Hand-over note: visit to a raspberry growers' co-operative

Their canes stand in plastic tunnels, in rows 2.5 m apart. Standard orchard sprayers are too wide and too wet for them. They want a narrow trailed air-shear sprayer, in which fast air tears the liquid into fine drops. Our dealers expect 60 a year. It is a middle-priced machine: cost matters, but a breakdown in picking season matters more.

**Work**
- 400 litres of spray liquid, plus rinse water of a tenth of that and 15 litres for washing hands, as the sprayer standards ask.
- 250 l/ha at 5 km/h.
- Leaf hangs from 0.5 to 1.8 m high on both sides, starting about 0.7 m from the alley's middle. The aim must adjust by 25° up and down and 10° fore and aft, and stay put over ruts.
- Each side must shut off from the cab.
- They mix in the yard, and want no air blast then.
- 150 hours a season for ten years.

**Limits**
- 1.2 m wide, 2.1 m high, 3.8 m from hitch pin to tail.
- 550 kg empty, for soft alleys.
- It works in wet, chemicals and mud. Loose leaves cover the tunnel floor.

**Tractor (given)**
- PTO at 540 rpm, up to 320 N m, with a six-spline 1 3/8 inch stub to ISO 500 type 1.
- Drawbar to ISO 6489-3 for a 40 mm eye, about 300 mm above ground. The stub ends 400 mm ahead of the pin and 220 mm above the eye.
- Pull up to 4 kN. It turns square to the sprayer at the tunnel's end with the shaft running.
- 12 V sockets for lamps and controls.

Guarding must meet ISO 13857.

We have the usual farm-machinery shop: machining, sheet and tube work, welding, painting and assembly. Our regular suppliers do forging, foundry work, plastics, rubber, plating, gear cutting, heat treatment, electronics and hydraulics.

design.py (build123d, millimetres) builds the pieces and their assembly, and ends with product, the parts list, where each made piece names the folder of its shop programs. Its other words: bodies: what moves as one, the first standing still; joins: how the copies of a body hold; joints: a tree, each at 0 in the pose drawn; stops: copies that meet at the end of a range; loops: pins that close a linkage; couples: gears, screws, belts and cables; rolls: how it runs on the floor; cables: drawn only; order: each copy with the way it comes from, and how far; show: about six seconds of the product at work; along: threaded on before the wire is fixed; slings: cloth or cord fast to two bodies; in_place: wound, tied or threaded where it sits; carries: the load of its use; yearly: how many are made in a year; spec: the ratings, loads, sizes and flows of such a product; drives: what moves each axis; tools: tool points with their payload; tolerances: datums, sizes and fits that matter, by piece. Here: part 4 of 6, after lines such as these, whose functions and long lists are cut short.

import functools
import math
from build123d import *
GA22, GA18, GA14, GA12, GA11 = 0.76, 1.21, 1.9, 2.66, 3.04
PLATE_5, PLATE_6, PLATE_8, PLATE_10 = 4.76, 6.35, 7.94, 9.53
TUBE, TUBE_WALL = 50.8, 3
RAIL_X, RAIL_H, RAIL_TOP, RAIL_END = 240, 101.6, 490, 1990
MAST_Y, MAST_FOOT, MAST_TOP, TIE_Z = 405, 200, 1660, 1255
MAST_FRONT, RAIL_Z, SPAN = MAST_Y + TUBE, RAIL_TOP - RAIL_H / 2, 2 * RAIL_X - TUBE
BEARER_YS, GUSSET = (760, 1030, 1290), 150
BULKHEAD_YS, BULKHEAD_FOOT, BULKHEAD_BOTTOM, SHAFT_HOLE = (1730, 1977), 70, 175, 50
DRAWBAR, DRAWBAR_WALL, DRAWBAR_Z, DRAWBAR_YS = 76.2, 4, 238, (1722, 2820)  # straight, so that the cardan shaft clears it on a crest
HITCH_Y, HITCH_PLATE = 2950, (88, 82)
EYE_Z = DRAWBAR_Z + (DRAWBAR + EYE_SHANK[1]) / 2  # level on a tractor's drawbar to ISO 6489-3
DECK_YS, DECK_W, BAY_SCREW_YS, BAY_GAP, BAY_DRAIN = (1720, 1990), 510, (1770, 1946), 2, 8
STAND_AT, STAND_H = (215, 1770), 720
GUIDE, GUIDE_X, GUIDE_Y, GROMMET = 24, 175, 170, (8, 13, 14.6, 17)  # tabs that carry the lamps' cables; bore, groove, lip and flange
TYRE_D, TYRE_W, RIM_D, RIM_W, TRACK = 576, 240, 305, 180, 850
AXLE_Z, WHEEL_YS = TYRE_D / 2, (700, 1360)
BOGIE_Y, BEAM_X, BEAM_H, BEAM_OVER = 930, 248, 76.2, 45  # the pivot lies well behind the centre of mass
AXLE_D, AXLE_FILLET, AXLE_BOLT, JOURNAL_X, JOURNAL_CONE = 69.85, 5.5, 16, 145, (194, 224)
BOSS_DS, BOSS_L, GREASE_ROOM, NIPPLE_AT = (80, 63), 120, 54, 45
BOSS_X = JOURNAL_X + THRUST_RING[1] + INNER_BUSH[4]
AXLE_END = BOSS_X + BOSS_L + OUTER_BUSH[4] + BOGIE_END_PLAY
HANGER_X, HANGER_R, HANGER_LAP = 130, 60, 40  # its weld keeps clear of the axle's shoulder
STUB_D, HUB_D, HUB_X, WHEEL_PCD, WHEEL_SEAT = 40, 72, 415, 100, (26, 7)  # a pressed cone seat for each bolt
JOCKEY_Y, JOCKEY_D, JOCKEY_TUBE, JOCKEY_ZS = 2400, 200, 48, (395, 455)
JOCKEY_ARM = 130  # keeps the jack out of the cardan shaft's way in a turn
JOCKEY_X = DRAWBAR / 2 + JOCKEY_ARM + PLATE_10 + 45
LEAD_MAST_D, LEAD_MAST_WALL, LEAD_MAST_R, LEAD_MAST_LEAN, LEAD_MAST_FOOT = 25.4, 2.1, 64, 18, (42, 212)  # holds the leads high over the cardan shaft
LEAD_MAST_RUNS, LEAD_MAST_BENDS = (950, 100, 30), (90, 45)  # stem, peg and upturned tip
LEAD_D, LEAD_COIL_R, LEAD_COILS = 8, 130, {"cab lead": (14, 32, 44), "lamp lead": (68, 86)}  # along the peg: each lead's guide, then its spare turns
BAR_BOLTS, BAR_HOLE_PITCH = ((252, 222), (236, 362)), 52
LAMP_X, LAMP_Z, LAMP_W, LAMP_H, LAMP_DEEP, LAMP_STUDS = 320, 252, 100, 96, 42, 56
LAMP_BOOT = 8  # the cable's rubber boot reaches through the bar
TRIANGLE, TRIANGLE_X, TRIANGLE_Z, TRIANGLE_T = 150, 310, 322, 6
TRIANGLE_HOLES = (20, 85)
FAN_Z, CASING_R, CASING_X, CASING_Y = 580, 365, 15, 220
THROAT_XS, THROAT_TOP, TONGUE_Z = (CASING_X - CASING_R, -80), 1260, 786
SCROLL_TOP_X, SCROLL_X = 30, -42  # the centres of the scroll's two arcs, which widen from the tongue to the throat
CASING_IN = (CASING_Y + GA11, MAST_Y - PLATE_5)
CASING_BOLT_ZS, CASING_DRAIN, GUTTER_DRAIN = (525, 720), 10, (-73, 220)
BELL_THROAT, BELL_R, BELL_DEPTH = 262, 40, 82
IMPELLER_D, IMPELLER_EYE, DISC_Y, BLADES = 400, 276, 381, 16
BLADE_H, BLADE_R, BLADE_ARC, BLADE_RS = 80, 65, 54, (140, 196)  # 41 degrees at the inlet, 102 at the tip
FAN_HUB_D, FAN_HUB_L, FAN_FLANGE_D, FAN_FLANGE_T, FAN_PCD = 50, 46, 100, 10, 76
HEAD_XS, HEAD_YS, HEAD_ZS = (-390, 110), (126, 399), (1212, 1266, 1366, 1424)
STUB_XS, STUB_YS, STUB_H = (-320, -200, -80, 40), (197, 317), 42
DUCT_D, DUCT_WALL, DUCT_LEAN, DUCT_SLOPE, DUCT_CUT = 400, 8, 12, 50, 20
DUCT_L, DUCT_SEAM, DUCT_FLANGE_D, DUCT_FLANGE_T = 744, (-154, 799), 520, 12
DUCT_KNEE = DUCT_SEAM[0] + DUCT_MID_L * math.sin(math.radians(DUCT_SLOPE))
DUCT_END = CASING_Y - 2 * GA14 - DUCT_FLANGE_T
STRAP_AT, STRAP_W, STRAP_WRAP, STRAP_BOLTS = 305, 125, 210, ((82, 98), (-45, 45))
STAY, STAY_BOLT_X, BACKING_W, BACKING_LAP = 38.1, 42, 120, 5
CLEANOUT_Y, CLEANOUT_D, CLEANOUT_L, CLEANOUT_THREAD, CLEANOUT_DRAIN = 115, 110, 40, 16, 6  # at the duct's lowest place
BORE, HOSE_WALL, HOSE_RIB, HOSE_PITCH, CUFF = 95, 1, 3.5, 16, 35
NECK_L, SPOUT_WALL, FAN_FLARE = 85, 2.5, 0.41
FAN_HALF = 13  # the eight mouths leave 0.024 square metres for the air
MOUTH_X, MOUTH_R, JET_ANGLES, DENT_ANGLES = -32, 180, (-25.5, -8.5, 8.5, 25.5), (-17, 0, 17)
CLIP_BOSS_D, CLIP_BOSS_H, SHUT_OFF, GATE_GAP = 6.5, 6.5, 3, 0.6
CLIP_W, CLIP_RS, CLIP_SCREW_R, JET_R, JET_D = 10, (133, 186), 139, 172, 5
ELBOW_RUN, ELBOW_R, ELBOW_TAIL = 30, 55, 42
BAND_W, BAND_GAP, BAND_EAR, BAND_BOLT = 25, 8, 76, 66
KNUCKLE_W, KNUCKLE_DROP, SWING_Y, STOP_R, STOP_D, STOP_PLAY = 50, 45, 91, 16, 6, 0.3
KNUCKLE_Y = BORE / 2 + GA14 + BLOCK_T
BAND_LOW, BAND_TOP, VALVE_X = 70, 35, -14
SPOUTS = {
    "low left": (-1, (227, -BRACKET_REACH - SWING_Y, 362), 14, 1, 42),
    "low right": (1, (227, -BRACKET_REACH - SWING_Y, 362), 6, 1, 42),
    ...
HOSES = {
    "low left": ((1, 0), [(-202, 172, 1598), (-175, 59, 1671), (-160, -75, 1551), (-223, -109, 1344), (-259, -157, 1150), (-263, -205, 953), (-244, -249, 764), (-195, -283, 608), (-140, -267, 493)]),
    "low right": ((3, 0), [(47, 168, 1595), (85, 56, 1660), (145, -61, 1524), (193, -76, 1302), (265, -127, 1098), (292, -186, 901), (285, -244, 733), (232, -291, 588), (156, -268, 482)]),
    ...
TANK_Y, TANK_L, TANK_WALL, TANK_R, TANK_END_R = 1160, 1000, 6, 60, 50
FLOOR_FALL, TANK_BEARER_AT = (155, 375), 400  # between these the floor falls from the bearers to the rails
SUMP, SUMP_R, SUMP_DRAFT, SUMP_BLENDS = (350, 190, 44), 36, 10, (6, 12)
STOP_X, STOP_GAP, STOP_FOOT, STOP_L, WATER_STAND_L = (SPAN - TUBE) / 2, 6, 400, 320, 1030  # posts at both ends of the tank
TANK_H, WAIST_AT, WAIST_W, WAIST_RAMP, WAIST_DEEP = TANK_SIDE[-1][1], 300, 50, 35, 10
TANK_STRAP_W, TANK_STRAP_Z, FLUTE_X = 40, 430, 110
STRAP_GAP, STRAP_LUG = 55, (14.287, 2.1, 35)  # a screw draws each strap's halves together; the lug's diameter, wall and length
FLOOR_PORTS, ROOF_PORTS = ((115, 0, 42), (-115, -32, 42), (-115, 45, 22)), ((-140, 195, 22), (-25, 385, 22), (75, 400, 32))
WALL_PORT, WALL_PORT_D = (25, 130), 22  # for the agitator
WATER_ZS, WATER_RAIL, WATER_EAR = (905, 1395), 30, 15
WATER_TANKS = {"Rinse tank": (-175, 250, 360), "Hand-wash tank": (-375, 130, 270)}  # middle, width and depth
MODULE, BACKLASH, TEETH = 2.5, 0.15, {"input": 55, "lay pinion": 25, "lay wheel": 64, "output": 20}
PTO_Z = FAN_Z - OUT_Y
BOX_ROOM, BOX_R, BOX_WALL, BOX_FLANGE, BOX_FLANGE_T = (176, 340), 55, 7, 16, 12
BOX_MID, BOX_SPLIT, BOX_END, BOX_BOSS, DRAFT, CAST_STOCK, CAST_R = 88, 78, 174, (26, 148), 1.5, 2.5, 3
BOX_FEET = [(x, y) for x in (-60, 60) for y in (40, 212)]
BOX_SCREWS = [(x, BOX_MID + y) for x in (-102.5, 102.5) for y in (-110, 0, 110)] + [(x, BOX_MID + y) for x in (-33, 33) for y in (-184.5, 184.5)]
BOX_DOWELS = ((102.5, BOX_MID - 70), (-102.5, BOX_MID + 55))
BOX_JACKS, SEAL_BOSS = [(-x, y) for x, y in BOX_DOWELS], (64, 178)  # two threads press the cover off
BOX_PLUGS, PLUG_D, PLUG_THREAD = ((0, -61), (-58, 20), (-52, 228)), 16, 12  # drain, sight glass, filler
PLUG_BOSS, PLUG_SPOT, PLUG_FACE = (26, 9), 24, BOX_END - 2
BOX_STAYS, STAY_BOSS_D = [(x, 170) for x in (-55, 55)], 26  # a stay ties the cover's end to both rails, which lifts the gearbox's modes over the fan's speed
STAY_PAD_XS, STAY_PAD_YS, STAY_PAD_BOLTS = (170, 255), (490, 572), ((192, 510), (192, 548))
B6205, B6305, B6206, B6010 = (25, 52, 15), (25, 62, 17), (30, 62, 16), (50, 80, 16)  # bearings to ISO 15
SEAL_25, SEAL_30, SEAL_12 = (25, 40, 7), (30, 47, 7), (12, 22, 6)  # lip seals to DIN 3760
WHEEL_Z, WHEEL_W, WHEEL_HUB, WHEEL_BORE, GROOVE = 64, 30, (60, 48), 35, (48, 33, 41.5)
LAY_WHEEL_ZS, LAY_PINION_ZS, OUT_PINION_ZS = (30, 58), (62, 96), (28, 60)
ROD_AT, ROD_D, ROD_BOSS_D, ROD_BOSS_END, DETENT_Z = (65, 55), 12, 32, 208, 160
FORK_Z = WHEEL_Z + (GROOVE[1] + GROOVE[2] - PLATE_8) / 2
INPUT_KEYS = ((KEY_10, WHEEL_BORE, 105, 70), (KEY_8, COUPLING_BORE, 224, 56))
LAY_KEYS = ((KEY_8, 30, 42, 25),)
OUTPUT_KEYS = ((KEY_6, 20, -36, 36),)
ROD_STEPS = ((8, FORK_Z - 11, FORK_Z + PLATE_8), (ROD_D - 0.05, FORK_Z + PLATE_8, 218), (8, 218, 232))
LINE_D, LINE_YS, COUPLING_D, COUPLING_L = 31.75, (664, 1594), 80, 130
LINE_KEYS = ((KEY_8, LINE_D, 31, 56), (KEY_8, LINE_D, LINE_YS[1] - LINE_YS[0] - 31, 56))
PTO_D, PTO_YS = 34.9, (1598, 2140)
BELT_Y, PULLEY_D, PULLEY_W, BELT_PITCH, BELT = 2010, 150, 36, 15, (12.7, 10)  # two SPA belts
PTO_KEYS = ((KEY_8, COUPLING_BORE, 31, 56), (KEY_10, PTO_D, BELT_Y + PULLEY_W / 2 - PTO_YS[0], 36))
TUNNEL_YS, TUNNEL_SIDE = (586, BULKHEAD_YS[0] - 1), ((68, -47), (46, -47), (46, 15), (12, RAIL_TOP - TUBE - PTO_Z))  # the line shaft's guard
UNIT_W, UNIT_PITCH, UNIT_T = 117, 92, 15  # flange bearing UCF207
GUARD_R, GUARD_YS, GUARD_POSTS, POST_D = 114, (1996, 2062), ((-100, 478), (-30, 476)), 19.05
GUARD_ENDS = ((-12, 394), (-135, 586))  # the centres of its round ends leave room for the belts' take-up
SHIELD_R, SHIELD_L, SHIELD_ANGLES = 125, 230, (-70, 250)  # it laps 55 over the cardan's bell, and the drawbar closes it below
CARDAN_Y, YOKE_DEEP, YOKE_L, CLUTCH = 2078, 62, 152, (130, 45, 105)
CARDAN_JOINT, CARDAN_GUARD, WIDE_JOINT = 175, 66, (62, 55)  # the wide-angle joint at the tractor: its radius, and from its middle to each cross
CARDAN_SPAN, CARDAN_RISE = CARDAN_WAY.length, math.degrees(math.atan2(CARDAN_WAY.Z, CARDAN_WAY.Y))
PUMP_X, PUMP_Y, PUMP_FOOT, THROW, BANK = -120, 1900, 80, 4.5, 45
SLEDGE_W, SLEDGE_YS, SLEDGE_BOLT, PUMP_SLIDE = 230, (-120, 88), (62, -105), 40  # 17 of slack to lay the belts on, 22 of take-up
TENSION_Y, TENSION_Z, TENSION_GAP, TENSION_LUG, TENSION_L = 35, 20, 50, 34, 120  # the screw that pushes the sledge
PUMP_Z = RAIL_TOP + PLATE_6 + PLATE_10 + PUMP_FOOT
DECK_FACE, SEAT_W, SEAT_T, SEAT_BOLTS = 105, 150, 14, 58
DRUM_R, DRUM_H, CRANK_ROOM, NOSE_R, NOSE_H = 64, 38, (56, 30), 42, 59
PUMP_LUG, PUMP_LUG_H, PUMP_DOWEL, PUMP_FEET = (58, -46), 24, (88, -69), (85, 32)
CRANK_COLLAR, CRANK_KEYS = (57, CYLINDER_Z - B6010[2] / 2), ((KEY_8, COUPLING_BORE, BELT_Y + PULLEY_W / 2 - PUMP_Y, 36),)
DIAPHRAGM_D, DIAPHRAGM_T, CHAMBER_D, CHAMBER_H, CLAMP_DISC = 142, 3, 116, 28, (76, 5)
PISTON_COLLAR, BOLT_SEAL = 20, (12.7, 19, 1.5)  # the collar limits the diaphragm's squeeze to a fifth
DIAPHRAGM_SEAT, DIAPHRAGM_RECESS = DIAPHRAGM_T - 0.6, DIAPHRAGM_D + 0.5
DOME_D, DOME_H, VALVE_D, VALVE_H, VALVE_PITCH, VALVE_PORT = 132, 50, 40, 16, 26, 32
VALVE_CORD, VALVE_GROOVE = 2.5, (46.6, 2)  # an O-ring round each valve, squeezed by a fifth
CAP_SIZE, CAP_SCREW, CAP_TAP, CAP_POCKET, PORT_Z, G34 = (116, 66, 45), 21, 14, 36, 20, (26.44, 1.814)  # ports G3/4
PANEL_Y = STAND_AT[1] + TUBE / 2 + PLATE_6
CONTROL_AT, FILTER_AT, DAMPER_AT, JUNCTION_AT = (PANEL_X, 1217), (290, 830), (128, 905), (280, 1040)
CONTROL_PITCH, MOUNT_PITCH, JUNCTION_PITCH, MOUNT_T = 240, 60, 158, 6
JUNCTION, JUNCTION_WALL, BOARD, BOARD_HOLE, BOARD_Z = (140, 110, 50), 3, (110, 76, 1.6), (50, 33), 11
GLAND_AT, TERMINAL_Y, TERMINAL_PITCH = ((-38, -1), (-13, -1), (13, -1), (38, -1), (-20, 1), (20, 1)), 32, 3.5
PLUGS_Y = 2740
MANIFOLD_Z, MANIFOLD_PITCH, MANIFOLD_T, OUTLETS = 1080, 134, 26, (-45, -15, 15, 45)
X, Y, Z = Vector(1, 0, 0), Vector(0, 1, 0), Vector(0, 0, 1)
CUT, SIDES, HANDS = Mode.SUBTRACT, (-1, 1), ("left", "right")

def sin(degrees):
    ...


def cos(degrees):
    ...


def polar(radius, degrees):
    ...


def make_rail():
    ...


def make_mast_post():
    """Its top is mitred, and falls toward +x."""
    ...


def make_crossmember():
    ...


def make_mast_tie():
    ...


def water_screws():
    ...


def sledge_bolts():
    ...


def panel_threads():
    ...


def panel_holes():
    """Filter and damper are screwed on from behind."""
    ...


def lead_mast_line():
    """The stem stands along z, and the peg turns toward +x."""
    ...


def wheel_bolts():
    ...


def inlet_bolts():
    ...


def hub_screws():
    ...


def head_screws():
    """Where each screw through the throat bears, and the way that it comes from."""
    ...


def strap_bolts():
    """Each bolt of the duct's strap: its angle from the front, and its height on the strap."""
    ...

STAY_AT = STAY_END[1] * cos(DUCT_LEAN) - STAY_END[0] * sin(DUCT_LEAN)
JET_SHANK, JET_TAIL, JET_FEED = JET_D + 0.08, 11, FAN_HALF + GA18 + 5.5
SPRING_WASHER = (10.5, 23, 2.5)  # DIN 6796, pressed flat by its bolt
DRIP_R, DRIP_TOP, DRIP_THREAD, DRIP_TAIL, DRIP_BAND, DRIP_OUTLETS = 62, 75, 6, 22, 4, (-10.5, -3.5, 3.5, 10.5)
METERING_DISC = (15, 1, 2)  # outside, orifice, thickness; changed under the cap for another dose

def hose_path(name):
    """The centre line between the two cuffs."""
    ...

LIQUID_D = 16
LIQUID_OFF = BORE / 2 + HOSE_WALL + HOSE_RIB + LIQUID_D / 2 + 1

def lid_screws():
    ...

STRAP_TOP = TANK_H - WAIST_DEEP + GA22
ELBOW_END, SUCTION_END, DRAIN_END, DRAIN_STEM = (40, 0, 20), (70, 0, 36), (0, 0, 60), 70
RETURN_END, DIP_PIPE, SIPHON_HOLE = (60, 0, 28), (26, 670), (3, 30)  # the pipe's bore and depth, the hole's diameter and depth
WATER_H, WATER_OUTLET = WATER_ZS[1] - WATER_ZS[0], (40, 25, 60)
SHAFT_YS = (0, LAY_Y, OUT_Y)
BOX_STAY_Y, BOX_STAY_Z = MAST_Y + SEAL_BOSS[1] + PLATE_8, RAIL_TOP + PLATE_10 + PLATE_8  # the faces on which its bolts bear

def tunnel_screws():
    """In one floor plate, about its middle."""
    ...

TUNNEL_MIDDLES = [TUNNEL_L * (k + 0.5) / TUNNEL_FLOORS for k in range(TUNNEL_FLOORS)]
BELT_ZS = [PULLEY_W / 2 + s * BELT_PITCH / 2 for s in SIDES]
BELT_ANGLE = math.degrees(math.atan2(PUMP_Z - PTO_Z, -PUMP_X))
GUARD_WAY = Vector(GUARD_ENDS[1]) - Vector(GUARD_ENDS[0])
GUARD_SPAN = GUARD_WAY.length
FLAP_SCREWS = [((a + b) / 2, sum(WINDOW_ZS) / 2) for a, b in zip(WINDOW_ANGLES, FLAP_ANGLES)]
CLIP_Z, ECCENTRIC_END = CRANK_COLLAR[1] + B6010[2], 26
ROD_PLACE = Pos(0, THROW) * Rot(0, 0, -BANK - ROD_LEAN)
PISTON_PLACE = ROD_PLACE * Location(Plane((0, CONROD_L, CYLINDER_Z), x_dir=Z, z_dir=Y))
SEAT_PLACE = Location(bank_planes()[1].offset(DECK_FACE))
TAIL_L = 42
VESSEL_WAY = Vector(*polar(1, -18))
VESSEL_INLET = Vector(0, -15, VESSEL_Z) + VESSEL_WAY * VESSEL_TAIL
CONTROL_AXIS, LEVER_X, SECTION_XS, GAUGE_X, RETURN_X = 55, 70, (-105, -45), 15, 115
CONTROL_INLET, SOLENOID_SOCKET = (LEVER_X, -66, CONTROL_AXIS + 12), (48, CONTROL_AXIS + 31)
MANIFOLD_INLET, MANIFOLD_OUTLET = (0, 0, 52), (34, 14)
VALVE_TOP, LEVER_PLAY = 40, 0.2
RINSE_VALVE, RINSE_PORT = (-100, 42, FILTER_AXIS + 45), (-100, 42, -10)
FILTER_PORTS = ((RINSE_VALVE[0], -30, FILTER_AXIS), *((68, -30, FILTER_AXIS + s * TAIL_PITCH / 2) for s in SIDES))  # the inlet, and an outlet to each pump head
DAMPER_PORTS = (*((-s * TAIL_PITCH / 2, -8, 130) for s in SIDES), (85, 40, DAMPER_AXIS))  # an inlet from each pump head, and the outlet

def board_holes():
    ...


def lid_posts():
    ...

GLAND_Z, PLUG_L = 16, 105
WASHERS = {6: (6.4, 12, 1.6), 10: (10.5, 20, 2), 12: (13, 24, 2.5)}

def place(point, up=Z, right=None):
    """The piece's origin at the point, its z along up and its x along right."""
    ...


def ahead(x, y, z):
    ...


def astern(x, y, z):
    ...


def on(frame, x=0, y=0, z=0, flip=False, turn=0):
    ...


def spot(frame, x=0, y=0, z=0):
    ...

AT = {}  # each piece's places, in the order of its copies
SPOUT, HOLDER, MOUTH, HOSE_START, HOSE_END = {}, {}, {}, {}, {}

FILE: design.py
for name, (side, (x, y, z), tilt, front, turn) in SPOUTS.items():
    centre, mouth, upward = Vector(side * x, y, z), Vector(side * cos(tilt), 0, sin(tilt)), Vector(-side * sin(tilt), 0, cos(tilt))
    feed = -Y if name == "top left" else Y  # the side that carries the feed tubes
    spout = SPOUT[name] = place(centre + mouth * (BAND_LOW if turn else BAND_TOP), feed, mouth)
    holder = HOLDER[name] = Location(centre, (0, 0, 90 - 90 * front))
    band, block = place(centre, mouth * side * front, Y * front), place(centre + Y * front * KNUCKLE_Y, Y * front, mouth)
    valve = place(spot(spout, VALVE_X), feed * cos(55) + upward * sin(55 if turn and front > 0 else -55), mouth)
    fingers = [on(spout, MOUTH_X, turn=a) for a in JET_ANGLES]
    MOUTH[name] = mouth
    HOSE_START[name] = place((STUB_XS[HOSES[name][0][0]], STUB_YS[HOSES[name][0][1]], HEAD_ZS[-1] + STUB_H - CUFF), Z, X + Y)
    if turn:
        elbow = place(spot(spout, -NECK_L - GATE_GAP), upward * sin(turn) - Y * cos(turn), mouth)
        AT.setdefault("Air elbow", []).append(elbow)
        HOSE_END[name] = on(elbow, -ELBOW_RUN - ELBOW_R, 0, ELBOW_R + ELBOW_TAIL - CUFF)
    else:
        HOSE_END[name] = place(spot(spout, CUFF - NECK_L), -mouth, upward)
    for piece, places in {
        "Spout half": [spout, on(spout, flip=True)],
        "Shear clip": fingers,
        "Jet": [on(f, JET_R) for f in fingers],
        "Jet ring": [on(f, JET_R, 0, -FAN_HALF - GA18, True, 180) for f in fingers],
        "Clip screw": [on(f, CLIP_SCREW_R, 0, s * (FAN_HALF + GA18), s < 0) for f in fingers for s in SIDES],
        "Anti-drip valve": [valve],
        "Metering disc": [on(valve, z=DRIP_TOP - METERING_DISC[2])],
        "Anti-drip cap": [on(valve, z=DRIP_TOP)],
        "Clamp band": [band],
        "Band bolt": [on(band, -BAND_BOLT, BAND_GAP / 2 + GA14) * Rot(-90, 0, 0)],
        "Band nut": [on(band, -BAND_BOLT, -BAND_GAP / 2 - GA14) * Rot(90, 0, 0)],
        "Clamp block": [block],
        "Tilt stop pin": [on(block, -STOP_R, 0, -11)],
        "Tilt washer": [on(block, z=PLATE_5)],
        "Tilt bolt": [on(block, z=PLATE_5 + SPRING_WASHER[2])],
        "Holder knuckle": [holder],
        "Holder bracket": [on(holder, 0, SWING_Y, -KNUCKLE_DROP)],
        "Swing stop pin": [on(holder, 0, SWING_Y + STOP_R, -KNUCKLE_DROP - PLATE_6)],
        "Swing bolt": [on(holder, 0, SWING_Y, PLATE_5 - KNUCKLE_DROP)],
        "Swing nut": [on(holder, 0, SWING_Y, -KNUCKLE_DROP - PLATE_6, True)],
        "Hose clip": [HOSE_START[name], HOSE_END[name]],
    }.items():
        AT.setdefault(piece, []).extend(places)

# Frame and running gear
MAST_MID = MAST_Y + TUBE / 2
AXLES = [(s, y) for s in SIDES for y in WHEEL_YS]
HUBS = [place((s * HUB_X, y, AXLE_Z), X * s) for s, y in AXLES]
BOSSES = [place((s * BOSS_X, BOGIE_Y, AXLE_Z), X * s) for s in SIDES]
JOCKEY = Pos(JOCKEY_X, JOCKEY_Y)
GUIDES = [*((GUIDE_X, y, RAIL_TOP - TUBE - GUIDE / 2) for y in BEARER_YS[::-1]), *(((SPAN - GUIDE) / 2, y, MAST_FOOT + TUBE / 2) for y in (MAST_MID, GUIDE_Y))]
PADS = [place((s * RAIL_X, MAST_FRONT, MANIFOLD_Z), Y, -Z * s) for s in SIDES]
PLUG_HOLDER = place((DRAWBAR / 2 + 25, PLUGS_Y, DRAWBAR_Z + 10), Z, Y)
LEAD_MAST = Location((DRAWBAR / 2 + JOCKEY_ARM + PLATE_10 + LEAD_MAST_D / 2, JOCKEY_Y + LEAD_MAST_FOOT[0], LEAD_MAST_FOOT[1]), (-LEAD_MAST_LEAN, 0, 180))
LEAD_PEG = spot(LEAD_MAST, LEAD_MAST_R, 0, LEAD_MAST_RUNS[0] + LEAD_MAST_R) + Z * LEAD_MAST_D / 2
LEAD_GUIDES = [LEAD_PEG + (-xs[0], 0, GUIDE / 2) for xs in LEAD_COILS.values()]
STOPS = [(a * STOP_X, TANK_Y + b * (TANK_L / 2 + STOP_GAP + TUBE / 2)) for a in SIDES for b in SIDES]
WATER_STAND = STOPS.pop(1)  # the front left stop rises to carry the clean water
WATER_Y = WATER_STAND[1] + TUBE / 2 + PLATE_10
WATER_RAIL_ZS = [z + s * WATER_EAR for z, s in zip(WATER_ZS, SIDES)]
TANK_BEARERS = [place((-RAIL_X - TUBE / 2, TANK_Y + s * TANK_BEARER_AT, RAIL_TOP + TUBE / 2), X) for s in SIDES]
TUNNEL_FLOOR_AT = [place((0, TUNNEL_YS[0] + y, PTO_Z + TUNNEL_SIDE[0][1] - GA18), -Z) for y in TUNNEL_MIDDLES]
AT |= {
    "Rail": [place((s * RAIL_X, MAST_FRONT, RAIL_Z), Y) for s in SIDES],
    "Mast post": [place((s * RAIL_X, MAST_MID, MAST_FOOT), Z, X * s) for s in SIDES],
    "Crossmember": [place((-SPAN / 2, y, z), X) for y, z in [*((y, RAIL_TOP - TUBE / 2) for y in BEARER_YS), (MAST_MID, MAST_TOP - TUBE / 2)]],
    "Mast tie": [place((-SPAN / 2, MAST_MID, TIE_Z), X)],
    "Rear arm": [place((s * RAIL_X, GA11 + PLATE_10, MAST_FOOT + TUBE / 2), Y) for s in SIDES],
    "Bar foot": [ahead(0, GA11, 0), astern(0, GA11 + PLATE_10, 0)],
    "Gusset": [place((s * RAIL_X + PLATE_6 / 2, MAST_FRONT, RAIL_TOP - RAIL_H), -X) for s in SIDES],
    "Axle hanger": [place((x, BOGIE_Y, AXLE_Z), X) for x in (-HANGER_X, HANGER_X - PLATE_10)],
    "Cross axle": [place((0, BOGIE_Y, AXLE_Z), X)],
    "Bulkhead": [ahead(0, y, 0) for y in BULKHEAD_YS],
    "Drawbar": [place((0, DRAWBAR_YS[0], DRAWBAR_Z), Y, Z)],
    "Hitch plate": [ahead(0, DRAWBAR_YS[1], DRAWBAR_Z + DRAWBAR / 2)],
    "Towing eye": [Pos(0, HITCH_Y, EYE_Z)],
    "Tank bearer": TANK_BEARERS,
    "Tank cheek": [Location((0, TANK_Y + k * TANK_BEARER_AT, 0), (0, 0, 90 - 90 * s)) for k in SIDES for s in SIDES],
    "Tank stop": [Pos(*p, STOP_FOOT) for p in STOPS],
    "Water stand": [Pos(*WATER_STAND, STOP_FOOT)],
    "Water rail": [astern(0, WATER_Y, z) for z in WATER_RAIL_ZS],
    "Bay guard": [Pos()],
    "Bay screw": [place((s * RAIL_X, y, RAIL_TOP - RAIL_H - GA14), -Z) for s in SIDES for y in BAY_SCREW_YS],
    "Tunnel floor": TUNNEL_FLOOR_AT,
    "Floor screw": [on(p, x, y, GA18) for p in TUNNEL_FLOOR_AT for x, y in tunnel_screws()],
    "Pump deck": [Pos(0, 0, RAIL_TOP)],
    "Control stand": [Pos(*STAND_AT, RAIL_TOP + PLATE_6)],
    "Control panel": [astern(0, PANEL_Y, 0)],
    "Shaft guard": [ahead(0, TUNNEL_YS[0], PTO_Z), astern(0, TUNNEL_YS[1], PTO_Z)],
    **{name: [astern(x, y + GA11 / 2, z) for x, y, z in [*((-x, y, z) for x, y, z in GUIDES), *GUIDES, *LEAD_GUIDES]] for name in ("Cable guide", "Grommet")},
    "Lead mast": [LEAD_MAST],
    "Mast plug": [on(LEAD_MAST, flip=True), LEAD_MAST * place(lead_mast_line() @ 1, lead_mast_line() % 1, Y)],
    "Manifold pad": PADS,
    "Post cap": [place((s * RAIL_X, MAST_MID, MAST_TOP - TUBE / 2), X * s + Z, X * s - Z) for s in SIDES],
    "Jockey arm": [place((DRAWBAR / 2, JOCKEY_Y, DRAWBAR_Z), X)],
    "Jockey plate": [place((DRAWBAR / 2 + JOCKEY_ARM, JOCKEY_Y, 0), X)],
    "Guard post": [ahead(x, GUARD_YS[1], z) for x, z in GUARD_POSTS],
    "Plug holder": [PLUG_HOLDER],
    "Post plug": [Pos(*STAND_AT, RAIL_TOP + PLATE_6 + STAND_H), *(Pos(*p, STOP_FOOT + STOP_L) for p in STOPS), Pos(*WATER_STAND, STOP_FOOT + WATER_STAND_L)],
    "Rail plug": [place((s * RAIL_X, RAIL_END, RAIL_Z), Y) for s in SIDES],
    "Bogie beam": [place((s * BEAM_X, BOGIE_Y, AXLE_Z), Y) for s in SIDES],
    "Bogie boss": BOSSES,
    "Bogie bush": [on(b, z=BOSS_L) for b in BOSSES],
    "Inner bogie bush": [on(b, flip=True) for b in BOSSES],
    "Thrust ring": [on(b, z=JOURNAL_X - BOSS_X) for b in BOSSES],
    "Grease nipple": [b * place((BOSS_DS[0] / 2, 0, NIPPLE_AT), X) for b in BOSSES],
    "Axle washer": [place((s * AXLE_END, BOGIE_Y, AXLE_Z), X * s) for s in SIDES],
    "Axle bolt, thread lock": [place((s * (AXLE_END + PLATE_6), BOGIE_Y, AXLE_Z), X * s) for s in SIDES],
    "Stub axle": [on(h, z=-HUB_X) for h in HUBS],
    "Wheel hub": HUBS,
    "Rim": [on(h, z=TRACK / 2 - HUB_X) for h in HUBS],
    "Tyre": [on(h, z=TRACK / 2 - HUB_X) for h in HUBS],
    "Wheel bolt": [on(h, x, y) for h in HUBS for x, y in wheel_bolts()],
    "Jockey tube": [JOCKEY],
    "Jockey leg": [JOCKEY],
    "Jockey wheel": [place((JOCKEY_X, JOCKEY_Y, JOCKEY_D / 2), X)],
    "Jockey bolt": [place((JOCKEY_X - 45 + 8, JOCKEY_Y + s * 45, z), X) for s in SIDES for z in JOCKEY_ZS],
}

# Rear bar
LAMPS = [on(astern(s * LAMP_X, 0, LAMP_Z), turn=90 - 90 * s) for s in SIDES]
BAR_SEATS = [astern(s * x, 0, z) for s in SIDES for x, z in BAR_BOLTS]
AT |= {
    "Rear bar": [Pos()],
    "Bar washer": BAR_SEATS,
    "Bar bolt, thread lock": [on(b, z=WASHERS[12][2]) for b in BAR_SEATS],
    "Rear lamp": LAMPS,
    "Indicator lens": LAMPS,
    "Lamp nut": [on(p, 0, s * LAMP_STUDS / 2, -GA11, True) for p in LAMPS for s in SIDES],
    "Reflector": [astern(s * TRIANGLE_X, 0, TRIANGLE_Z) for s in SIDES],
    "Reflector screw": [astern(s * TRIANGLE_X, -TRIANGLE_T, TRIANGLE_Z + h) for s in SIDES for h in TRIANGLE_HOLES],
    "Reflector nut": [ahead(s * TRIANGLE_X, GA11, TRIANGLE_Z + h) for s in SIDES for h in TRIANGLE_HOLES],
}

# Blower, impeller and duct
OUTPUT_TURN = 90 + 180 / TEETH["output"]
IMPELLER = on(ahead(0, 0, FAN_Z), turn=OUTPUT_TURN)
FAN_HUB_Y = DISC_Y + FAN_FLANGE_T - FAN_HUB_L
INLET = astern(0, CASING_Y, FAN_Z)
STACK = place((0, *DUCT_SEAM), Vector(0, -sin(DUCT_LEAN), cos(DUCT_LEAN)), Vector(0, cos(DUCT_LEAN), sin(DUCT_LEAN)))
STRAP_BOLT_AT = [on(STACK, z=STRAP_AT + h, turn=a) * Rot(0, 90, 0) for a, h in strap_bolts()]


def blade_place():
    """A radial-tipped blade: its hollow side leads, and its root points into the turning."""
    chord, (inner, outer) = 2 * BLADE_R * sin(BLADE_ARC / 2), BLADE_RS
    trail = math.degrees(math.acos((inner ** 2 + outer ** 2 - chord ** 2) / (2 * inner * outer)))
    root, tip = Vector(inner, 0), Vector(*polar(outer, -trail))
    bulge = (tip - root).cross(Z).normalized()
    return place((root + tip) / 2 - bulge * BLADE_R * cos(BLADE_ARC / 2), Z, bulge)


AT |= {
    "Blower rear wall": [astern(0, CASING_IN[0], FAN_Z)],
    "Blower front wall": [astern(0, MAST_Y, FAN_Z)],
    "Blower wrapper": [astern(SCROLL_X, CASING_IN[1], FAN_Z)],
    "Scroll top": [astern(SCROLL_TOP_X, CASING_IN[1], FAN_Z)],
    "Throat wall": [place((THROAT_XS[0], sum(CASING_IN) / 2, THROAT_TOP), X)],
    "Blower tongue": [place((THROAT_XS[1] - GA14, sum(CASING_IN) / 2, THROAT_TOP), X)],
    "Weld nut": [*(on(INLET, x, y, -GA11, True) for x, y in inlet_bolts()), *(astern(s * RAIL_X, CASING_IN[1], z) for s in SIDES for z in CASING_BOLT_ZS),
                 *(place((PUMP_X + x, PUMP_Y + y, RAIL_TOP), -Z) for x, y in sledge_bolts())],
    "Casing bolt": [ahead(s * RAIL_X, MAST_FRONT, z) for s in SIDES for z in CASING_BOLT_ZS],
    "Inlet ring": [on(INLET, z=GA14 - BELL_DEPTH)],
    "Inlet guard": [on(INLET, z=GA14)],
    "Impeller disc": [on(IMPELLER, z=DISC_Y - GA11)],
    "Impeller blade": [on(IMPELLER, z=DISC_Y - GA11 - BLADE_H, turn=360 * k / BLADES) * blade_place() for k in range(BLADES)],
    "Impeller shroud": [on(IMPELLER, z=DISC_Y - 2 * GA11 - BLADE_H)],
    "Impeller hub": [on(IMPELLER, z=FAN_HUB_Y)],
    "Hub screw, thread lock": [on(IMPELLER, x, y, DISC_Y - GA11, True) for x, y in hub_screws()],
    "Hub washer": [on(IMPELLER, z=FAN_HUB_Y, flip=True)],
    "Impeller bolt, thread lock": [on(IMPELLER, z=FAN_HUB_Y - PLATE_6, flip=True)],
    "Air distributor": [Pos()],
    "Distributor insert": [place(point - way * (GA11 if way.Y else GA14), way) for point, way in head_screws()],
    "Distributor screw": [place(point, way) for point, way in head_screws()],
    "Duct flange": [on(INLET, z=2 * GA14)],
    "Flange washer": [on(INLET, x, y, 2 * GA14 + DUCT_FLANGE_T) for x, y in inlet_bolts()],
    "Flange bolt, thread lock": [on(INLET, x, y, 2 * GA14 + DUCT_FLANGE_T + WASHERS[10][2]) for x, y in inlet_bolts()],
    "Duct foot": [place((0, DUCT_END, FAN_Z), -Y, Z)],
    "Duct knee": [place((0, DUCT_KNEE, FAN_Z), Vector(0, -sin(DUCT_SLOPE), cos(DUCT_SLOPE)), Vector(0, cos(DUCT_SLOPE), sin(DUCT_SLOPE)))],
    "Duct stack": [STACK],
    "Duct strap": [on(STACK, z=STRAP_AT)],
    "Strap bolt": [on(p, z=DUCT_D / 2 + GA12) for p in STRAP_BOLT_AT],
    "Strap backing": [on(STACK, z=STRAP_AT, turn=a) for a in (180, 0)],
    **{name: [place((0, CLEANOUT_Y, FAN_Z - DUCT_D / 2 - CLEANOUT_L), -Z)] for name in ("Cleanout socket", "Cleanout cap")},
    "Duct stay": [on(STACK, DUCT_D / 2 + GA12, 0, STAY_AT) * place((0, 0, 0), X, Z)],
    "Stay foot": [astern(0, MAST_Y, TIE_Z)],
    "Stay bolt": [astern(s * STAY_BOLT_X, MAST_Y - PLATE_6, TIE_Z) for s in SIDES],
    "Stay nut": [ahead(s * STAY_BOLT_X, MAST_FRONT, TIE_Z) for s in SIDES],
}

# Gearbox, drive line and pump
GEARBOX, PUMP = ahead(0, MAST_Y, PTO_Z), ahead(PUMP_X, PUMP_Y, PUMP_Z)
INPUT, LAY, OUTPUT = (on(GEARBOX, 0, y, turn=a) for y, a in zip(SHAFT_YS, (90, 90, OUTPUT_TURN)))
SELECTOR = on(GEARBOX, *ROD_AT)
LINE, STUB, CRANK = place((0, LINE_YS[0], PTO_Z), Y, Z), place((0, PTO_YS[0], PTO_Z), Y, Z), on(PUMP, turn=90)
UNITS = [ahead(0, BULKHEAD_YS[0] + PLATE_10, PTO_Z), astern(0, BULKHEAD_YS[1], PTO_Z)]
BELTS = on(ahead(0, BELT_Y, PTO_Z), turn=BELT_ANGLE)
GUARD = place((GUARD_ENDS[0][0], GUARD_YS[1], GUARD_ENDS[0][1]), Y, Vector(GUARD_WAY.X, 0, GUARD_WAY.Y))
SHIELD = ahead(0, GUARD_YS[1] + GA14, PTO_Z)
CARDAN = place((0, CARDAN_Y + CARDAN_JOINT, PTO_Z), Vector(0, cos(CARDAN_RISE), sin(CARDAN_RISE)), Vector(0, -sin(CARDAN_RISE), cos(CARDAN_RISE)))
SLEDGE = Pos(PUMP_X, PUMP_Y, RAIL_TOP + PLATE_6)
TENSION = SLEDGE * place((SLEDGE_W / 2, TENSION_Y, TENSION_Z), X)
BANKS = [PUMP, PUMP * Rot(0, 180, 0)]
SEATS = [b * SEAT_PLACE for b in BANKS]
BEARINGS_25 = [*(on(p, z=BOX_BOSS[0] - B6205[2]) for p in (INPUT, OUTPUT)), *(on(p, z=BOX_BOSS[1]) for p in (LAY, OUTPUT))]
BEARINGS_50 = [on(b, 0, THROW, CRANK_COLLAR[1]) for b in BANKS]
HEAD_PORTS = [spot(p, s * CAP_SIZE[0] / 2, 0, DOME_H + PORT_Z) for p in SEATS for s in SIDES]
VESSELS, TAILS = [astern(*HEAD_PORTS[k]) for k in (0, 3)], [ahead(*HEAD_PORTS[k]) for k in (1, 2)]
PUMP_BOLTS = [on(SLEDGE, x, y, PLATE_10) for x, y in sledge_bolts()]
BOX_STAY_BOLTS = [*(ahead(x, BOX_STAY_Y, PTO_Z + y) for x, y in BOX_STAYS), *(Pos(s * x, y, BOX_STAY_Z) for s in SIDES for x, y in STAY_PAD_BOLTS)]


def keyed(frame, seat):
    key, d, middle, _ = seat
    return frame * place((d / 2 - key[2], 0, middle), X, Z)


AT |= {
    "Gear case": [GEARBOX],
    "Gear cover": [GEARBOX],
    "Gearbox screw": [on(GEARBOX, x, y, BOX_SPLIT + BOX_FLANGE_T) for x, y in BOX_SCREWS],
    "Gearbox bolt, thread lock": [on(GEARBOX, x, y, -PLATE_5, True) for x, y in BOX_FEET],
    "Gearbox stay": [Pos()],
    "Stay pad": [place((0, 0, RAIL_TOP + PLATE_10), -Z, -X), Pos(0, 0, RAIL_TOP)],

    "Gearbox stay washer": BOX_STAY_BOLTS,
    "Gearbox stay bolt, thread lock": [on(p, z=WASHERS[10][2]) for p in BOX_STAY_BOLTS],
    "Cover dowel": [on(GEARBOX, x, y, BOX_SPLIT - BOX_FLANGE_T) for x, y in BOX_DOWELS],
    "Dowel": [on(b, -PUMP_DOWEL[0], PUMP_DOWEL[1], -8) for b in BANKS],
    **{name: [on(GEARBOX, x, y, PLUG_FACE)] for name, (x, y) in zip(("Oil plug", "Sight glass", "Breather plug"), BOX_PLUGS)},
    "Gearbox input shaft": [INPUT],
    "Input wheel": [on(INPUT, z=WHEEL_Z)],
    "Layshaft": [LAY],
    "Lay wheel": [on(LAY, z=LAY_WHEEL_ZS[0])],
    "Output shaft": [OUTPUT],
    "Selector fork": [on(GEARBOX, z=FORK_Z, turn=math.degrees(math.atan2(ROD_AT[1], ROD_AT[0])))],
    "Selector rod": [SELECTOR],
    "Fork nut": [on(SELECTOR, z=FORK_Z, flip=True)],
    "Selector knob": [on(SELECTOR, z=ROD_STEPS[-1][1])],
    "Ball plunger": [on(SELECTOR, ROD_D / 2 - 0.03, 0, DETENT_Z) * Rot(0, 90, 0)],
    **{f"Bearing {size} {part} ring": places for part in ("inner", "outer") for size, places in (
        (6205, BEARINGS_25), (6305, [on(LAY, z=BOX_BOSS[0] - B6305[2])]), (6206, [on(INPUT, z=BOX_BOSS[1])]),
        ("6206-2RS", [on(b, z=CRANK_ROOM[1]) for b in BANKS]), (6010, BEARINGS_50))},
    "Crank circlip": [on(p, z=B6010[2]) for p in BEARINGS_50],
    "Rod circlip": [on(b * ROD_PLACE, z=CLIP_Z) for b in BANKS],
    "Output seal": [OUTPUT],
    "Shaft seal": [on(INPUT, z=SEAL_BOSS[1], flip=True), on(PUMP, z=NOSE_H, flip=True)],
    "Rod seal": [on(SELECTOR, z=ROD_BOSS_END, flip=True)],
    "Crankcase cap": [on(BANKS[1], z=NOSE_H - SEAL_30[2])],
    "Key 8x56": [keyed(*pair) for pair in ((INPUT, INPUT_KEYS[1]), (LINE, LINE_KEYS[0]), (LINE, LINE_KEYS[1]), (STUB, PTO_KEYS[0]))],
    "Key 8x36": [keyed(CRANK, CRANK_KEYS[0])],
    "Key 6x36": [keyed(OUTPUT, OUTPUT_KEYS[0])],
    "Key 8x25": [keyed(LAY, LAY_KEYS[0])],
    "Key 10x36": [keyed(STUB, PTO_KEYS[1])],
    "Feather key": [keyed(INPUT, INPUT_KEYS[0])],
    "Line shaft": [LINE],
    "Coupling": [place((0, LINE_YS[0] - 2, PTO_Z), Y, Z), place((0, LINE_YS[1] + 2, PTO_Z), -Y, Z)],
    "PTO shaft": [STUB],
    "Bearing housing": UNITS,
    "Bearing insert": UNITS,
    "Housing bolt": [on(u, a * UNIT_PITCH / 2, b * UNIT_PITCH / 2, UNIT_T) for u in UNITS for a in SIDES for b in SIDES],
    "Drive pulley": [on(STUB, z=BELT_Y - PTO_YS[0])],
    "Pump pulley": [on(CRANK, z=BELT_Y - PUMP_Y)],
    "V-belt": [on(BELTS, z=z) for z in BELT_ZS],
    "Belt guard face": [astern(0, GUARD_YS[1] + GA14, 0)],
    "Belt guard back": [astern(0, GUARD_YS[0] - 1, 0)],
    "Belt guard side": [GUARD, on(GUARD, GUARD_SPAN, turn=180)],
    "PTO shield": [SHIELD],
    "Shield flap": [SHIELD],
    "Flap screw": [on(SHIELD, *polar(SHIELD_R + GA14, a), z, turn=a) * Rot(0, 90, 0) for a, z in FLAP_SCREWS],
    "Guard screw, thread lock": [ahead(x, GUARD_YS[1] + GA14, z) for x, z in GUARD_POSTS],
    "Clutch yoke": [place((0, CARDAN_Y, PTO_Z), Y, Z)],
    "Cardan shaft": [CARDAN],
    "Cardan guard": [CARDAN],
    "Pump sledge": [SLEDGE],
    "Sledge screw, thread lock": [on(SLEDGE, a * PUMP_FEET[0], b * PUMP_FEET[1], flip=True) for a in SIDES for b in SIDES],
    "Thrust pad": [on(TENSION, 0, PLATE_10 - TENSION_Z, -PLATE_6)],
    "Slot cover": [on(PUMP, z=SLEDGE_YS[1])],
    "Crank sleeve": [on(PUMP, z=SLEDGE_YS[1], flip=True)],
    "Tension lug": [on(TENSION, 0, -TENSION_Z, TENSION_GAP)],
    "Tension nut": [on(TENSION, z=TENSION_GAP + PLATE_10)],
    "Tension screw": [on(TENSION, z=TENSION_L)],
    "Pump case half": BANKS,
    "Crankcase screw": [on(b, *PUMP_LUG, PUMP_LUG_H) for b in BANKS],
    "Pump crankshaft": [CRANK],
    "Pump rod": [b * ROD_PLACE for b in BANKS],
    "Pump piston": [b * PISTON_PLACE for b in BANKS],
    "Diaphragm": SEATS,
    "Diaphragm disc": [on(b * PISTON_PLACE, z=DIAPHRAGM_SEAT) for b in BANKS],
    "Bolt seal": [on(b * PISTON_PLACE, z=DIAPHRAGM_SEAT + CLAMP_DISC[1]) for b in BANKS],
    "Diaphragm bolt, thread lock": [on(b * PISTON_PLACE, z=DIAPHRAGM_SEAT + CLAMP_DISC[1] + BOLT_SEAL[2]) for b in BANKS],
    "Pump head": SEATS,
    "Head bolt": [on(p, a * SEAT_BOLTS, b * SEAT_BOLTS, SEAT_T) for p in SEATS for a in SIDES for b in SIDES],
    # the suction valves, toward the tank, lie upside down
    "Pump valve": [on(p, s * VALVE_PITCH, 0, DOME_H - VALVE_H * (s != k), s == k) for p, k in zip(SEATS, SIDES) for s in SIDES],
    "Valve O-ring": [on(p, s * VALVE_PITCH, 0, DOME_H - VALVE_GROOVE[1] / 2) for p in SEATS for s in SIDES],
    "Valve cover": [on(p, z=DOME_H) for p in SEATS],
    "Valve cover screw": [on(p, 0, s * CAP_SCREW, DOME_H + CAP_SIZE[2]) for p in SEATS for s in SIDES],
    "Hose tail": TAILS,
    "Suction air vessel": VESSELS,
    "Pump washer": PUMP_BOLTS,
    "Pump bolt": [on(p, z=WASHERS[10][2]) for p in PUMP_BOLTS],
}

# Tank and controls
TANK = Pos(0, TANK_Y, RAIL_TOP)
FILLER = on(TANK, z=TANK_H)
OUTLET, DRAIN, SIGHT_LOW = (TANK * place((x, y, -SUMP[2]), -Z, Y) for x, y, _ in FLOOR_PORTS)
DRAIN_HANDLE, SIGHT_HIGH, RETURN = (TANK * place((x, y, TANK_H), Z, Y) for x, y, _ in ROOF_PORTS)
AGITATOR = TANK * place((WALL_PORT[0], TANK_L / 2, WALL_PORT[1]), Y, Z)
LUGS = [place((s * STRAP_GAP / 2, TANK_Y + k * WAIST_AT, RAIL_TOP + STRAP_TOP + STRAP_LUG[0] / 2), X * s) for k in SIDES for s in SIDES]
CONTROL = ahead(CONTROL_AT[0], PANEL_Y, CONTROL_AT[1] + 45)
FILTER, DAMPER, BOX = (ahead(x, PANEL_Y, z) for x, z in (FILTER_AT, DAMPER_AT, JUNCTION_AT))
GLANDS = [on(BOX, x, s * JUNCTION[1] / 2, GLAND_Z) * Rot(-90 * s, 0, 0) for x, s in GLAND_AT]
MANIFOLDS = [on(p, z=PLATE_10) for p in PADS]
PLUGS = [on(PLUG_HOLDER, s * 28, 0, PLATE_6 - 28) for s in SIDES]
TANK_BOLTS = [place((s * RAIL_X, TANK_Y + k * WAIST_AT, TANK_STRAP_Z), X * s) for k in SIDES for s in SIDES]


def beside(name, part):
    """A place on an air hose, with x toward the liquid line that runs beside it."""
    path = hose_path(name)
    along, way = path % part, Vector(SPOUTS[name][0], -0.35, 0)
    return place(path @ part, along, way - along * along.dot(way))


TIES = [("waist left", 0.35), ("waist left", 0.56), ("low left", 0.53), ("low left", 0.6), ("low left", 0.7), ("low right", 0.55), ("low right", 0.71)]
AT |= {
    "Tank": [TANK],
    "Tank strap": [on(TANK, 0, k * WAIST_AT, turn=90 - 90 * s) for k in SIDES for s in SIDES],
    "Strap lug": LUGS,
    "Strap screw": [on(p, z=STRAP_LUG[2]) for p in LUGS[1::2]],
    "Lug nut": [on(p, z=STRAP_LUG[2]) for p in LUGS[::2]],
    **{name: [ahead(x, WATER_Y, sum(WATER_ZS) / 2)] for name, (x, _, _) in WATER_TANKS.items()},
    "Water screw": [ahead(x, WATER_Y + MOUNT_T, z) for x in water_screws() for z in WATER_RAIL_ZS],
    "Crush sleeve": [*(on(p, z=TUBE / 2) for p in TANK_BOLTS), *AT["Casing bolt"], *AT["Stay nut"]],
    "Tank washer": [on(p, z=TUBE / 2 + GA22) for p in TANK_BOLTS],
    "Tank bolt": [on(p, z=TUBE / 2 + GA22 + WASHERS[10][2]) for p in TANK_BOLTS],
    "Tank nut": [on(p, z=-TUBE / 2, flip=True) for p in TANK_BOLTS],
    "Lid ring": [FILLER],
    "Tank lid": [FILLER],
    "Basket strainer": [FILLER],
    "Lid screw": [on(FILLER, x, y, 5) for x, y in lid_screws()],
    "Suction outlet": [OUTLET],
    "Drain valve": [DRAIN],
    "Drain handle": [DRAIN_HANDLE],
    "Agitator": [AGITATOR],
    "Tank elbow": [SIGHT_LOW, SIGHT_HIGH],
    "Return pipe": [RETURN],
    "Control block": [CONTROL],
    "Main valve lever": [on(CONTROL, LEVER_X, 0, CONTROL_AXIS + VALVE_TOP + LEVER_PLAY)],
    "Rinse lever": [on(FILTER, *RINSE_VALVE[:2], RINSE_VALVE[2] + LEVER_PLAY, turn=180)],
    "Regulator knob": [on(CONTROL, 130.2, 0, CONTROL_AXIS) * Rot(0, 90, 0)],
    "Pressure gauge": [on(CONTROL, GAUGE_X, 50, CONTROL_AXIS) * place((0, 0, 0), Y, -X)],
    "Suction filter": [FILTER],
    "Pulsation damper": [DAMPER],
    "Panel screw": [*(ahead(x, PANEL_Y + MOUNT_T, z) for x, z in panel_threads()), *(astern(x, PANEL_Y - PLATE_6, z) for x, z in panel_holes())],
    "Line manifold": MANIFOLDS,
    "Manifold screw": [on(m, s * MANIFOLD_PITCH / 2, 0, MANIFOLD_T) for m in MANIFOLDS for s in SIDES],
    "Junction box": [BOX],
    "Junction board": [on(BOX, z=BOARD_Z)],
    "Junction lid": [on(BOX, z=JUNCTION[2])],
    "Board screw": [on(BOX, x, y, BOARD_Z + BOARD[2]) for x, y in board_holes()],
    "Box screw": [on(BOX, x, y, JUNCTION[2] + JUNCTION_WALL) for x, y in lid_posts()],
    "Cable gland": GLANDS,
    "Lamp plug": PLUGS[:1],
    "Cab plug": PLUGS[1:],
    "Hose tie": [beside(*tie) for tie in TIES],
    **{f"Air hose {name}": [Pos()] for name in HOSES},
}


def copies(name, piece):
    return [where * piece for where in AT[name]]


# ---- Hoses for the liquid, and cables

def coiled(name):
    """A parked lead's spare length: from its guide, round and over the peg again, and down in front."""
    xs, points = LEAD_COILS[name], []
    for start, end in zip(xs, [*xs[1:], xs[-1] + 8]):
        points += [LEAD_PEG + (-start - (end - start) * a / 360, LEAD_COIL_R * sin(a), LEAD_D / 2 + LEAD_COIL_R * (cos(a) - 1)) for a in range(60, 361, 60)]
    return [tuple(p) for p in points[:-5]]


LINE_JOINT = (-329, -38, 1336)
# The points that each passes: (x, y, z), a place beside an air hose, or the number of a cable guide
ROUTES = {
    "suction": [(144, 1434, 376), (207, 1583, 349), (289, 1717, 379), (374, 1842, 574)],
    "left suction": [(214, 1879, 710), (178, 1855, 624), (97, 1821, 574), (6, 1799, 582), (-94, 1797, 633)],
    "right suction": [(216, 1836, 748), (199, 1823, 711), (163, 1800, 679), (126, 1784, 668)],
    "left delivery": [(-181, 2160, 743), (-38, 2196, 819), (66, 2116, 875)],
    "right delivery": [(9, 2032, 717), (25, 2070, 737), (48, 2096, 768), (75, 2105, 803), (104, 2095, 840), (128, 2067, 870), (144, 2025, 890), (150, 1985, 897)],
    "pressure": [(47, 1873, 988)],
    "return": [],
    "agitation": [(117, 1725, 1231), (90, 1670, 1038), (40, 1678, 803)],
    "sight tube": [(-107, 1447, 423), (-67, 1606, 474), (-25, 1675, 590), (-25, 1675, 890), (-25, 1675, 1150), (-26, 1666, 1221), (-26, 1630, 1261)],
    "drain cord": [],
    "rinse": [(23, 1770, 873), (159, 1689, 873), (363, 1719, 872)],
    "left section": [(222, 1670, 1264), (140, 1480, 1262), (-20, 1425, 1260), (-196, 1405, 1262), (-230, 1051, 1271), (-226, 711, 1279), (-233, 643, 1216), (-239, 580, 1108)],
    "right section": [(285, 1689, 1263), (230, 1422, 1263), (217, 1056, 1270), (230, 712, 1281), (236, 650, 1224), (237, 585, 1113)],
    "low left": [(-121, 491, 1157), (-129, 499, 1287), (-158, 489, 1412), (-249, 491, 1457), (-369, 449, 1470), (-417, 309, 1509), (-406, 177, 1594), (-399, 102, 1654), ("waist left", 0.35), (-351, -95, 1510), ("waist left", 0.56), LINE_JOINT, (-325, -70, 1236), ("low left", 0.53), ("low left", 0.6), ("low left", 0.7), (-287, -284, 666), (-243, -212, 602), (-137, -142, 515), (-157, -96, 437)],
    "low right": [(142, 459, 1123), (150, 330, 1301), (129, 188, 1516), (139, 84, 1658), (198, -28, 1600), (238, -94, 1363), (275, -106, 1250), ("low right", 0.55), (347, -184, 966), ("low right", 0.71), (342, -273, 656), (251, -203, 582), (160, -120, 492), (186, -93, 434)],
    "waist left": [(-87, 440, 1030), (-23, 332, 1016), (-71, 190, 1001), (-171, 139, 1002)],
    "waist right": [(138, 447, 1032), (87, 295, 1017), (133, 183, 1008)],
    "shoulder left": [(-126, 495, 1074), (-66, 580, 1143), (-91, 617, 1231), (-145, 618, 1272)],
    "shoulder right": [(126, 495, 1073), (66, 580, 1142), (90, 617, 1230), (144, 619, 1272)],
    "top left": [(-126, 479, 1168), (-82, 491, 1397), (-52, 490, 1601), (-74, 489, 1644)],
    "top right": [(137, 472, 1157), (87, 461, 1400), (64, 406, 1556), (77, 382, 1632)],
    "cab lead": [(320, 1850, 912), (320, 1950, 915), (200, 2400, 1100), 11, *coiled("cab lead"), (80, 2865, 860), (85, 2790, 470)],
    "lamp lead": [(294, 1850, 912), (294, 1950, 915), (155, 2400, 1100), 12, *coiled("lamp lead"), (45, 2860, 860), (80, 2735, 470)],
    "left lamp": [(264, 1817, 909), (264, 1813, 785), (286, 1776, 596), (261, 1663, 521), (151, 1607, 486), (14, 1544, 466), (-125, 1417, 447), 1, 2, 3, (-190, 600, 330), 4, 5, (-232, 85, 274), (-311, 56, 257)],
    "right lamp": [(241, 1818, 902), (251, 1815, 771), (301, 1758, 560), (286, 1656, 407), (253, 1587, 374), (192, 1447, 398), 6, 7, 8, (190, 600, 330), 9, 10, (229, 89, 272), (316, 58, 258)],
    "guard chain": [(-82, 2352, 379), (-110, 2341, 350)],
    "left valve": [(256, 1892, 1190), (242, 1941, 1263)],
    "right valve": [(299, 1893, 1190), (297, 1941, 1262)],
}
# Each feed tube, in the spout's own frame
FEED_ROUTES = (
    [(25, 31, 47), (40, -12, 40), (70, -47, 28)],
    [(30, 35, 39), (58, 4, 30), (92, -16, 23)],
    [(34, 43, 33), (78, 22, 23)],
    [(34, 52, 27), (72, 52, 22)],
)
FEED_D, FEED_BOWS = 6, {("top right", 0): [(25, 31, 48), (28, -24, 63), (34, -75, 78), (57, -92, 61), (73, -81, 39), (91, -68, 25)]}  # one tube bows over its spout's edge


def port(frame, x=0, y=0, z=0, way=Z, body="frame"):
    """A point of a line, and the way that the line runs there."""
    return body, spot(frame, x, y, z), spot(frame, *way) - frame.position


def route(name):
    points = []
    for p in ROUTES[name]:
        if isinstance(p, int):
            points.append(port(AT["Cable guide"][p - 1], z=GA11 / 2, way=-Z if name in LEAD_COILS else Z))
        else:
            points.append(port(beside(*p), LIQUID_OFF) if len(p) == 2 else ("frame", Vector(p), None))
    return points


def line(d, finish, *points):
    through = []
    for k, (body, at, heading) in enumerate(points):
        if heading is None:
            before, after = at - points[k - 1][1], points[k + 1][1] - at
            heading = before * (after.length / before.length) + after * (before.length / after.length)
        through.append([body, at, heading.normalized()])
    return {"d": d, "finish": finish, "through": through}


def terminal(k):
    """From a terminal of the junction board out through its gland."""
    return [port(GLANDS[k], z=TERMINAL_Y + 4 - JUNCTION[1] / 2), port(GLANDS[k], z=26)]


RUBBER = "black rubber"
LINES = {
    "suction": (42, RUBBER, [port(OUTLET, *SUCTION_END, way=X)], port(FILTER, *FILTER_PORTS[0], way=Y)),
    "rinse": (26, RUBBER, [port(AT["Rinse tank"][0], -WATER_OUTLET[0], -WATER_H / 2 - WATER_OUTLET[1], WATER_OUTLET[2], -X)], port(FILTER, *RINSE_PORT)),
    **{f"{hand} suction": (34, RUBBER, [port(FILTER, *FILTER_PORTS[2 - k], way=-Y)], port(VESSELS[k], *VESSEL_INLET, way=-VESSEL_WAY)) for k, hand in enumerate(HANDS)},
    **{f"{hand} delivery": (34, RUBBER, [port(TAILS[k], z=TAIL_L)], port(DAMPER, *DAMPER_PORTS[k], way=-Z)) for k, hand in enumerate(HANDS)},
    "pressure": (34, RUBBER, [port(DAMPER, *DAMPER_PORTS[2], way=Y)], port(CONTROL, *CONTROL_INLET, way=Y)),
    "return": (34, RUBBER, [port(CONTROL, RETURN_X, way=-Z)], port(RETURN, *RETURN_END, way=-X)),
    "agitation": (16, RUBBER, [port(CONTROL, LEVER_X, way=-Z)], port(AGITATOR, *ELBOW_END, way=-X)),
    "sight tube": (16, "clear", [port(SIGHT_LOW, *ELBOW_END, way=X)], port(SIGHT_HIGH, *ELBOW_END, way=-X)),
    "drain cord": (3, "white plastic", [port(DRAIN, z=-DRAIN_STEM, way=-Z)], port(DRAIN_HANDLE, z=-TANK_WALL)),
    **{f"{hand} section": (16, RUBBER, [port(CONTROL, SECTION_XS[1 - k], way=-Z)], port(MANIFOLDS[k], *MANIFOLD_INLET, way=-Z)) for k, hand in enumerate(HANDS)},
    **{name: (LIQUID_D if "low" in name else 10, RUBBER, [port(MANIFOLDS[k % 2], OUTLETS[(2, 0, 1, 3)[k // 2]] * -SIDES[k % 2], *MANIFOLD_OUTLET, way=Y)],
              port(AT["Anti-drip valve"][k], -DRIP_TAIL, 0, DRIP_R, X, f"{name} spout")) for k, name in enumerate(SPOUTS)},
    "cab lead": (LEAD_D, RUBBER, terminal(0), port(PLUGS[1], z=PLUG_L, way=-Z)),
    "lamp lead": (LEAD_D, RUBBER, terminal(1), port(PLUGS[0], z=PLUG_L, way=-Z)),
    **{f"{hand} lamp": (7, RUBBER, terminal(2 + k), port(LAMPS[k], z=-LAMP_BOOT)) for k, hand in enumerate(HANDS)},
    "guard chain": (5, "zinc steel", [port(CARDAN, 0, -42, 73, Vector(0, -1, 0.8))], port(SHIELD, *polar(SHIELD_R - GA14 / 2, -20), SHIELD_L, -Z)),
    **{f"{hand} valve": (6, RUBBER, terminal(5 - k), port(CONTROL, SECTION_XS[1 - k], *SOLENOID_SOCKET, way=-Z)) for k, hand in enumerate(HANDS)},
}
CABLES = [line(d, finish, *start, *route(name), end) for name, (d, finish, start, end) in LINES.items()]
for k, name in enumerate(SPOUTS):
    body, valve = f"{name} spout", AT["Anti-drip valve"][k]
    hand = math.copysign(1, (SPOUT[name].inverse() * on(valve, z=DRIP_R)).position.Y)
    for tube, (angle, outlet) in enumerate(zip(JET_ANGLES, DRIP_OUTLETS)):
        points = FEED_BOWS.get((name, tube), FEED_ROUTES[tube])
        jet = port(on(SPOUT[name], MOUTH_X, turn=hand * angle), JET_R - JET_TAIL, 0, JET_FEED, X, body)
        CABLES.append(line(FEED_D, RUBBER, port(valve, 14, hand * outlet, DRIP_R, X, body), *[(body, spot(SPOUT[name], x, hand * y, z), None) for x, y, z in points], jet))
AT["Line clip"] = [place(at, heading, heading.cross(X)) for cable in CABLES for _, at, heading in cable["through"] if at == Vector(LINE_JOINT)]


if __name__ == "__main__":
    assembly = Compound(children=[
        *copies("Rail", make_rail()),  # Rail
        *copies("Mast post", make_mast_post()),  # Mast post
        *copies("Crossmember", make_crossmember()),  # Crossmember
        *copies("Mast tie", make_mast_tie()),  # Mast tie
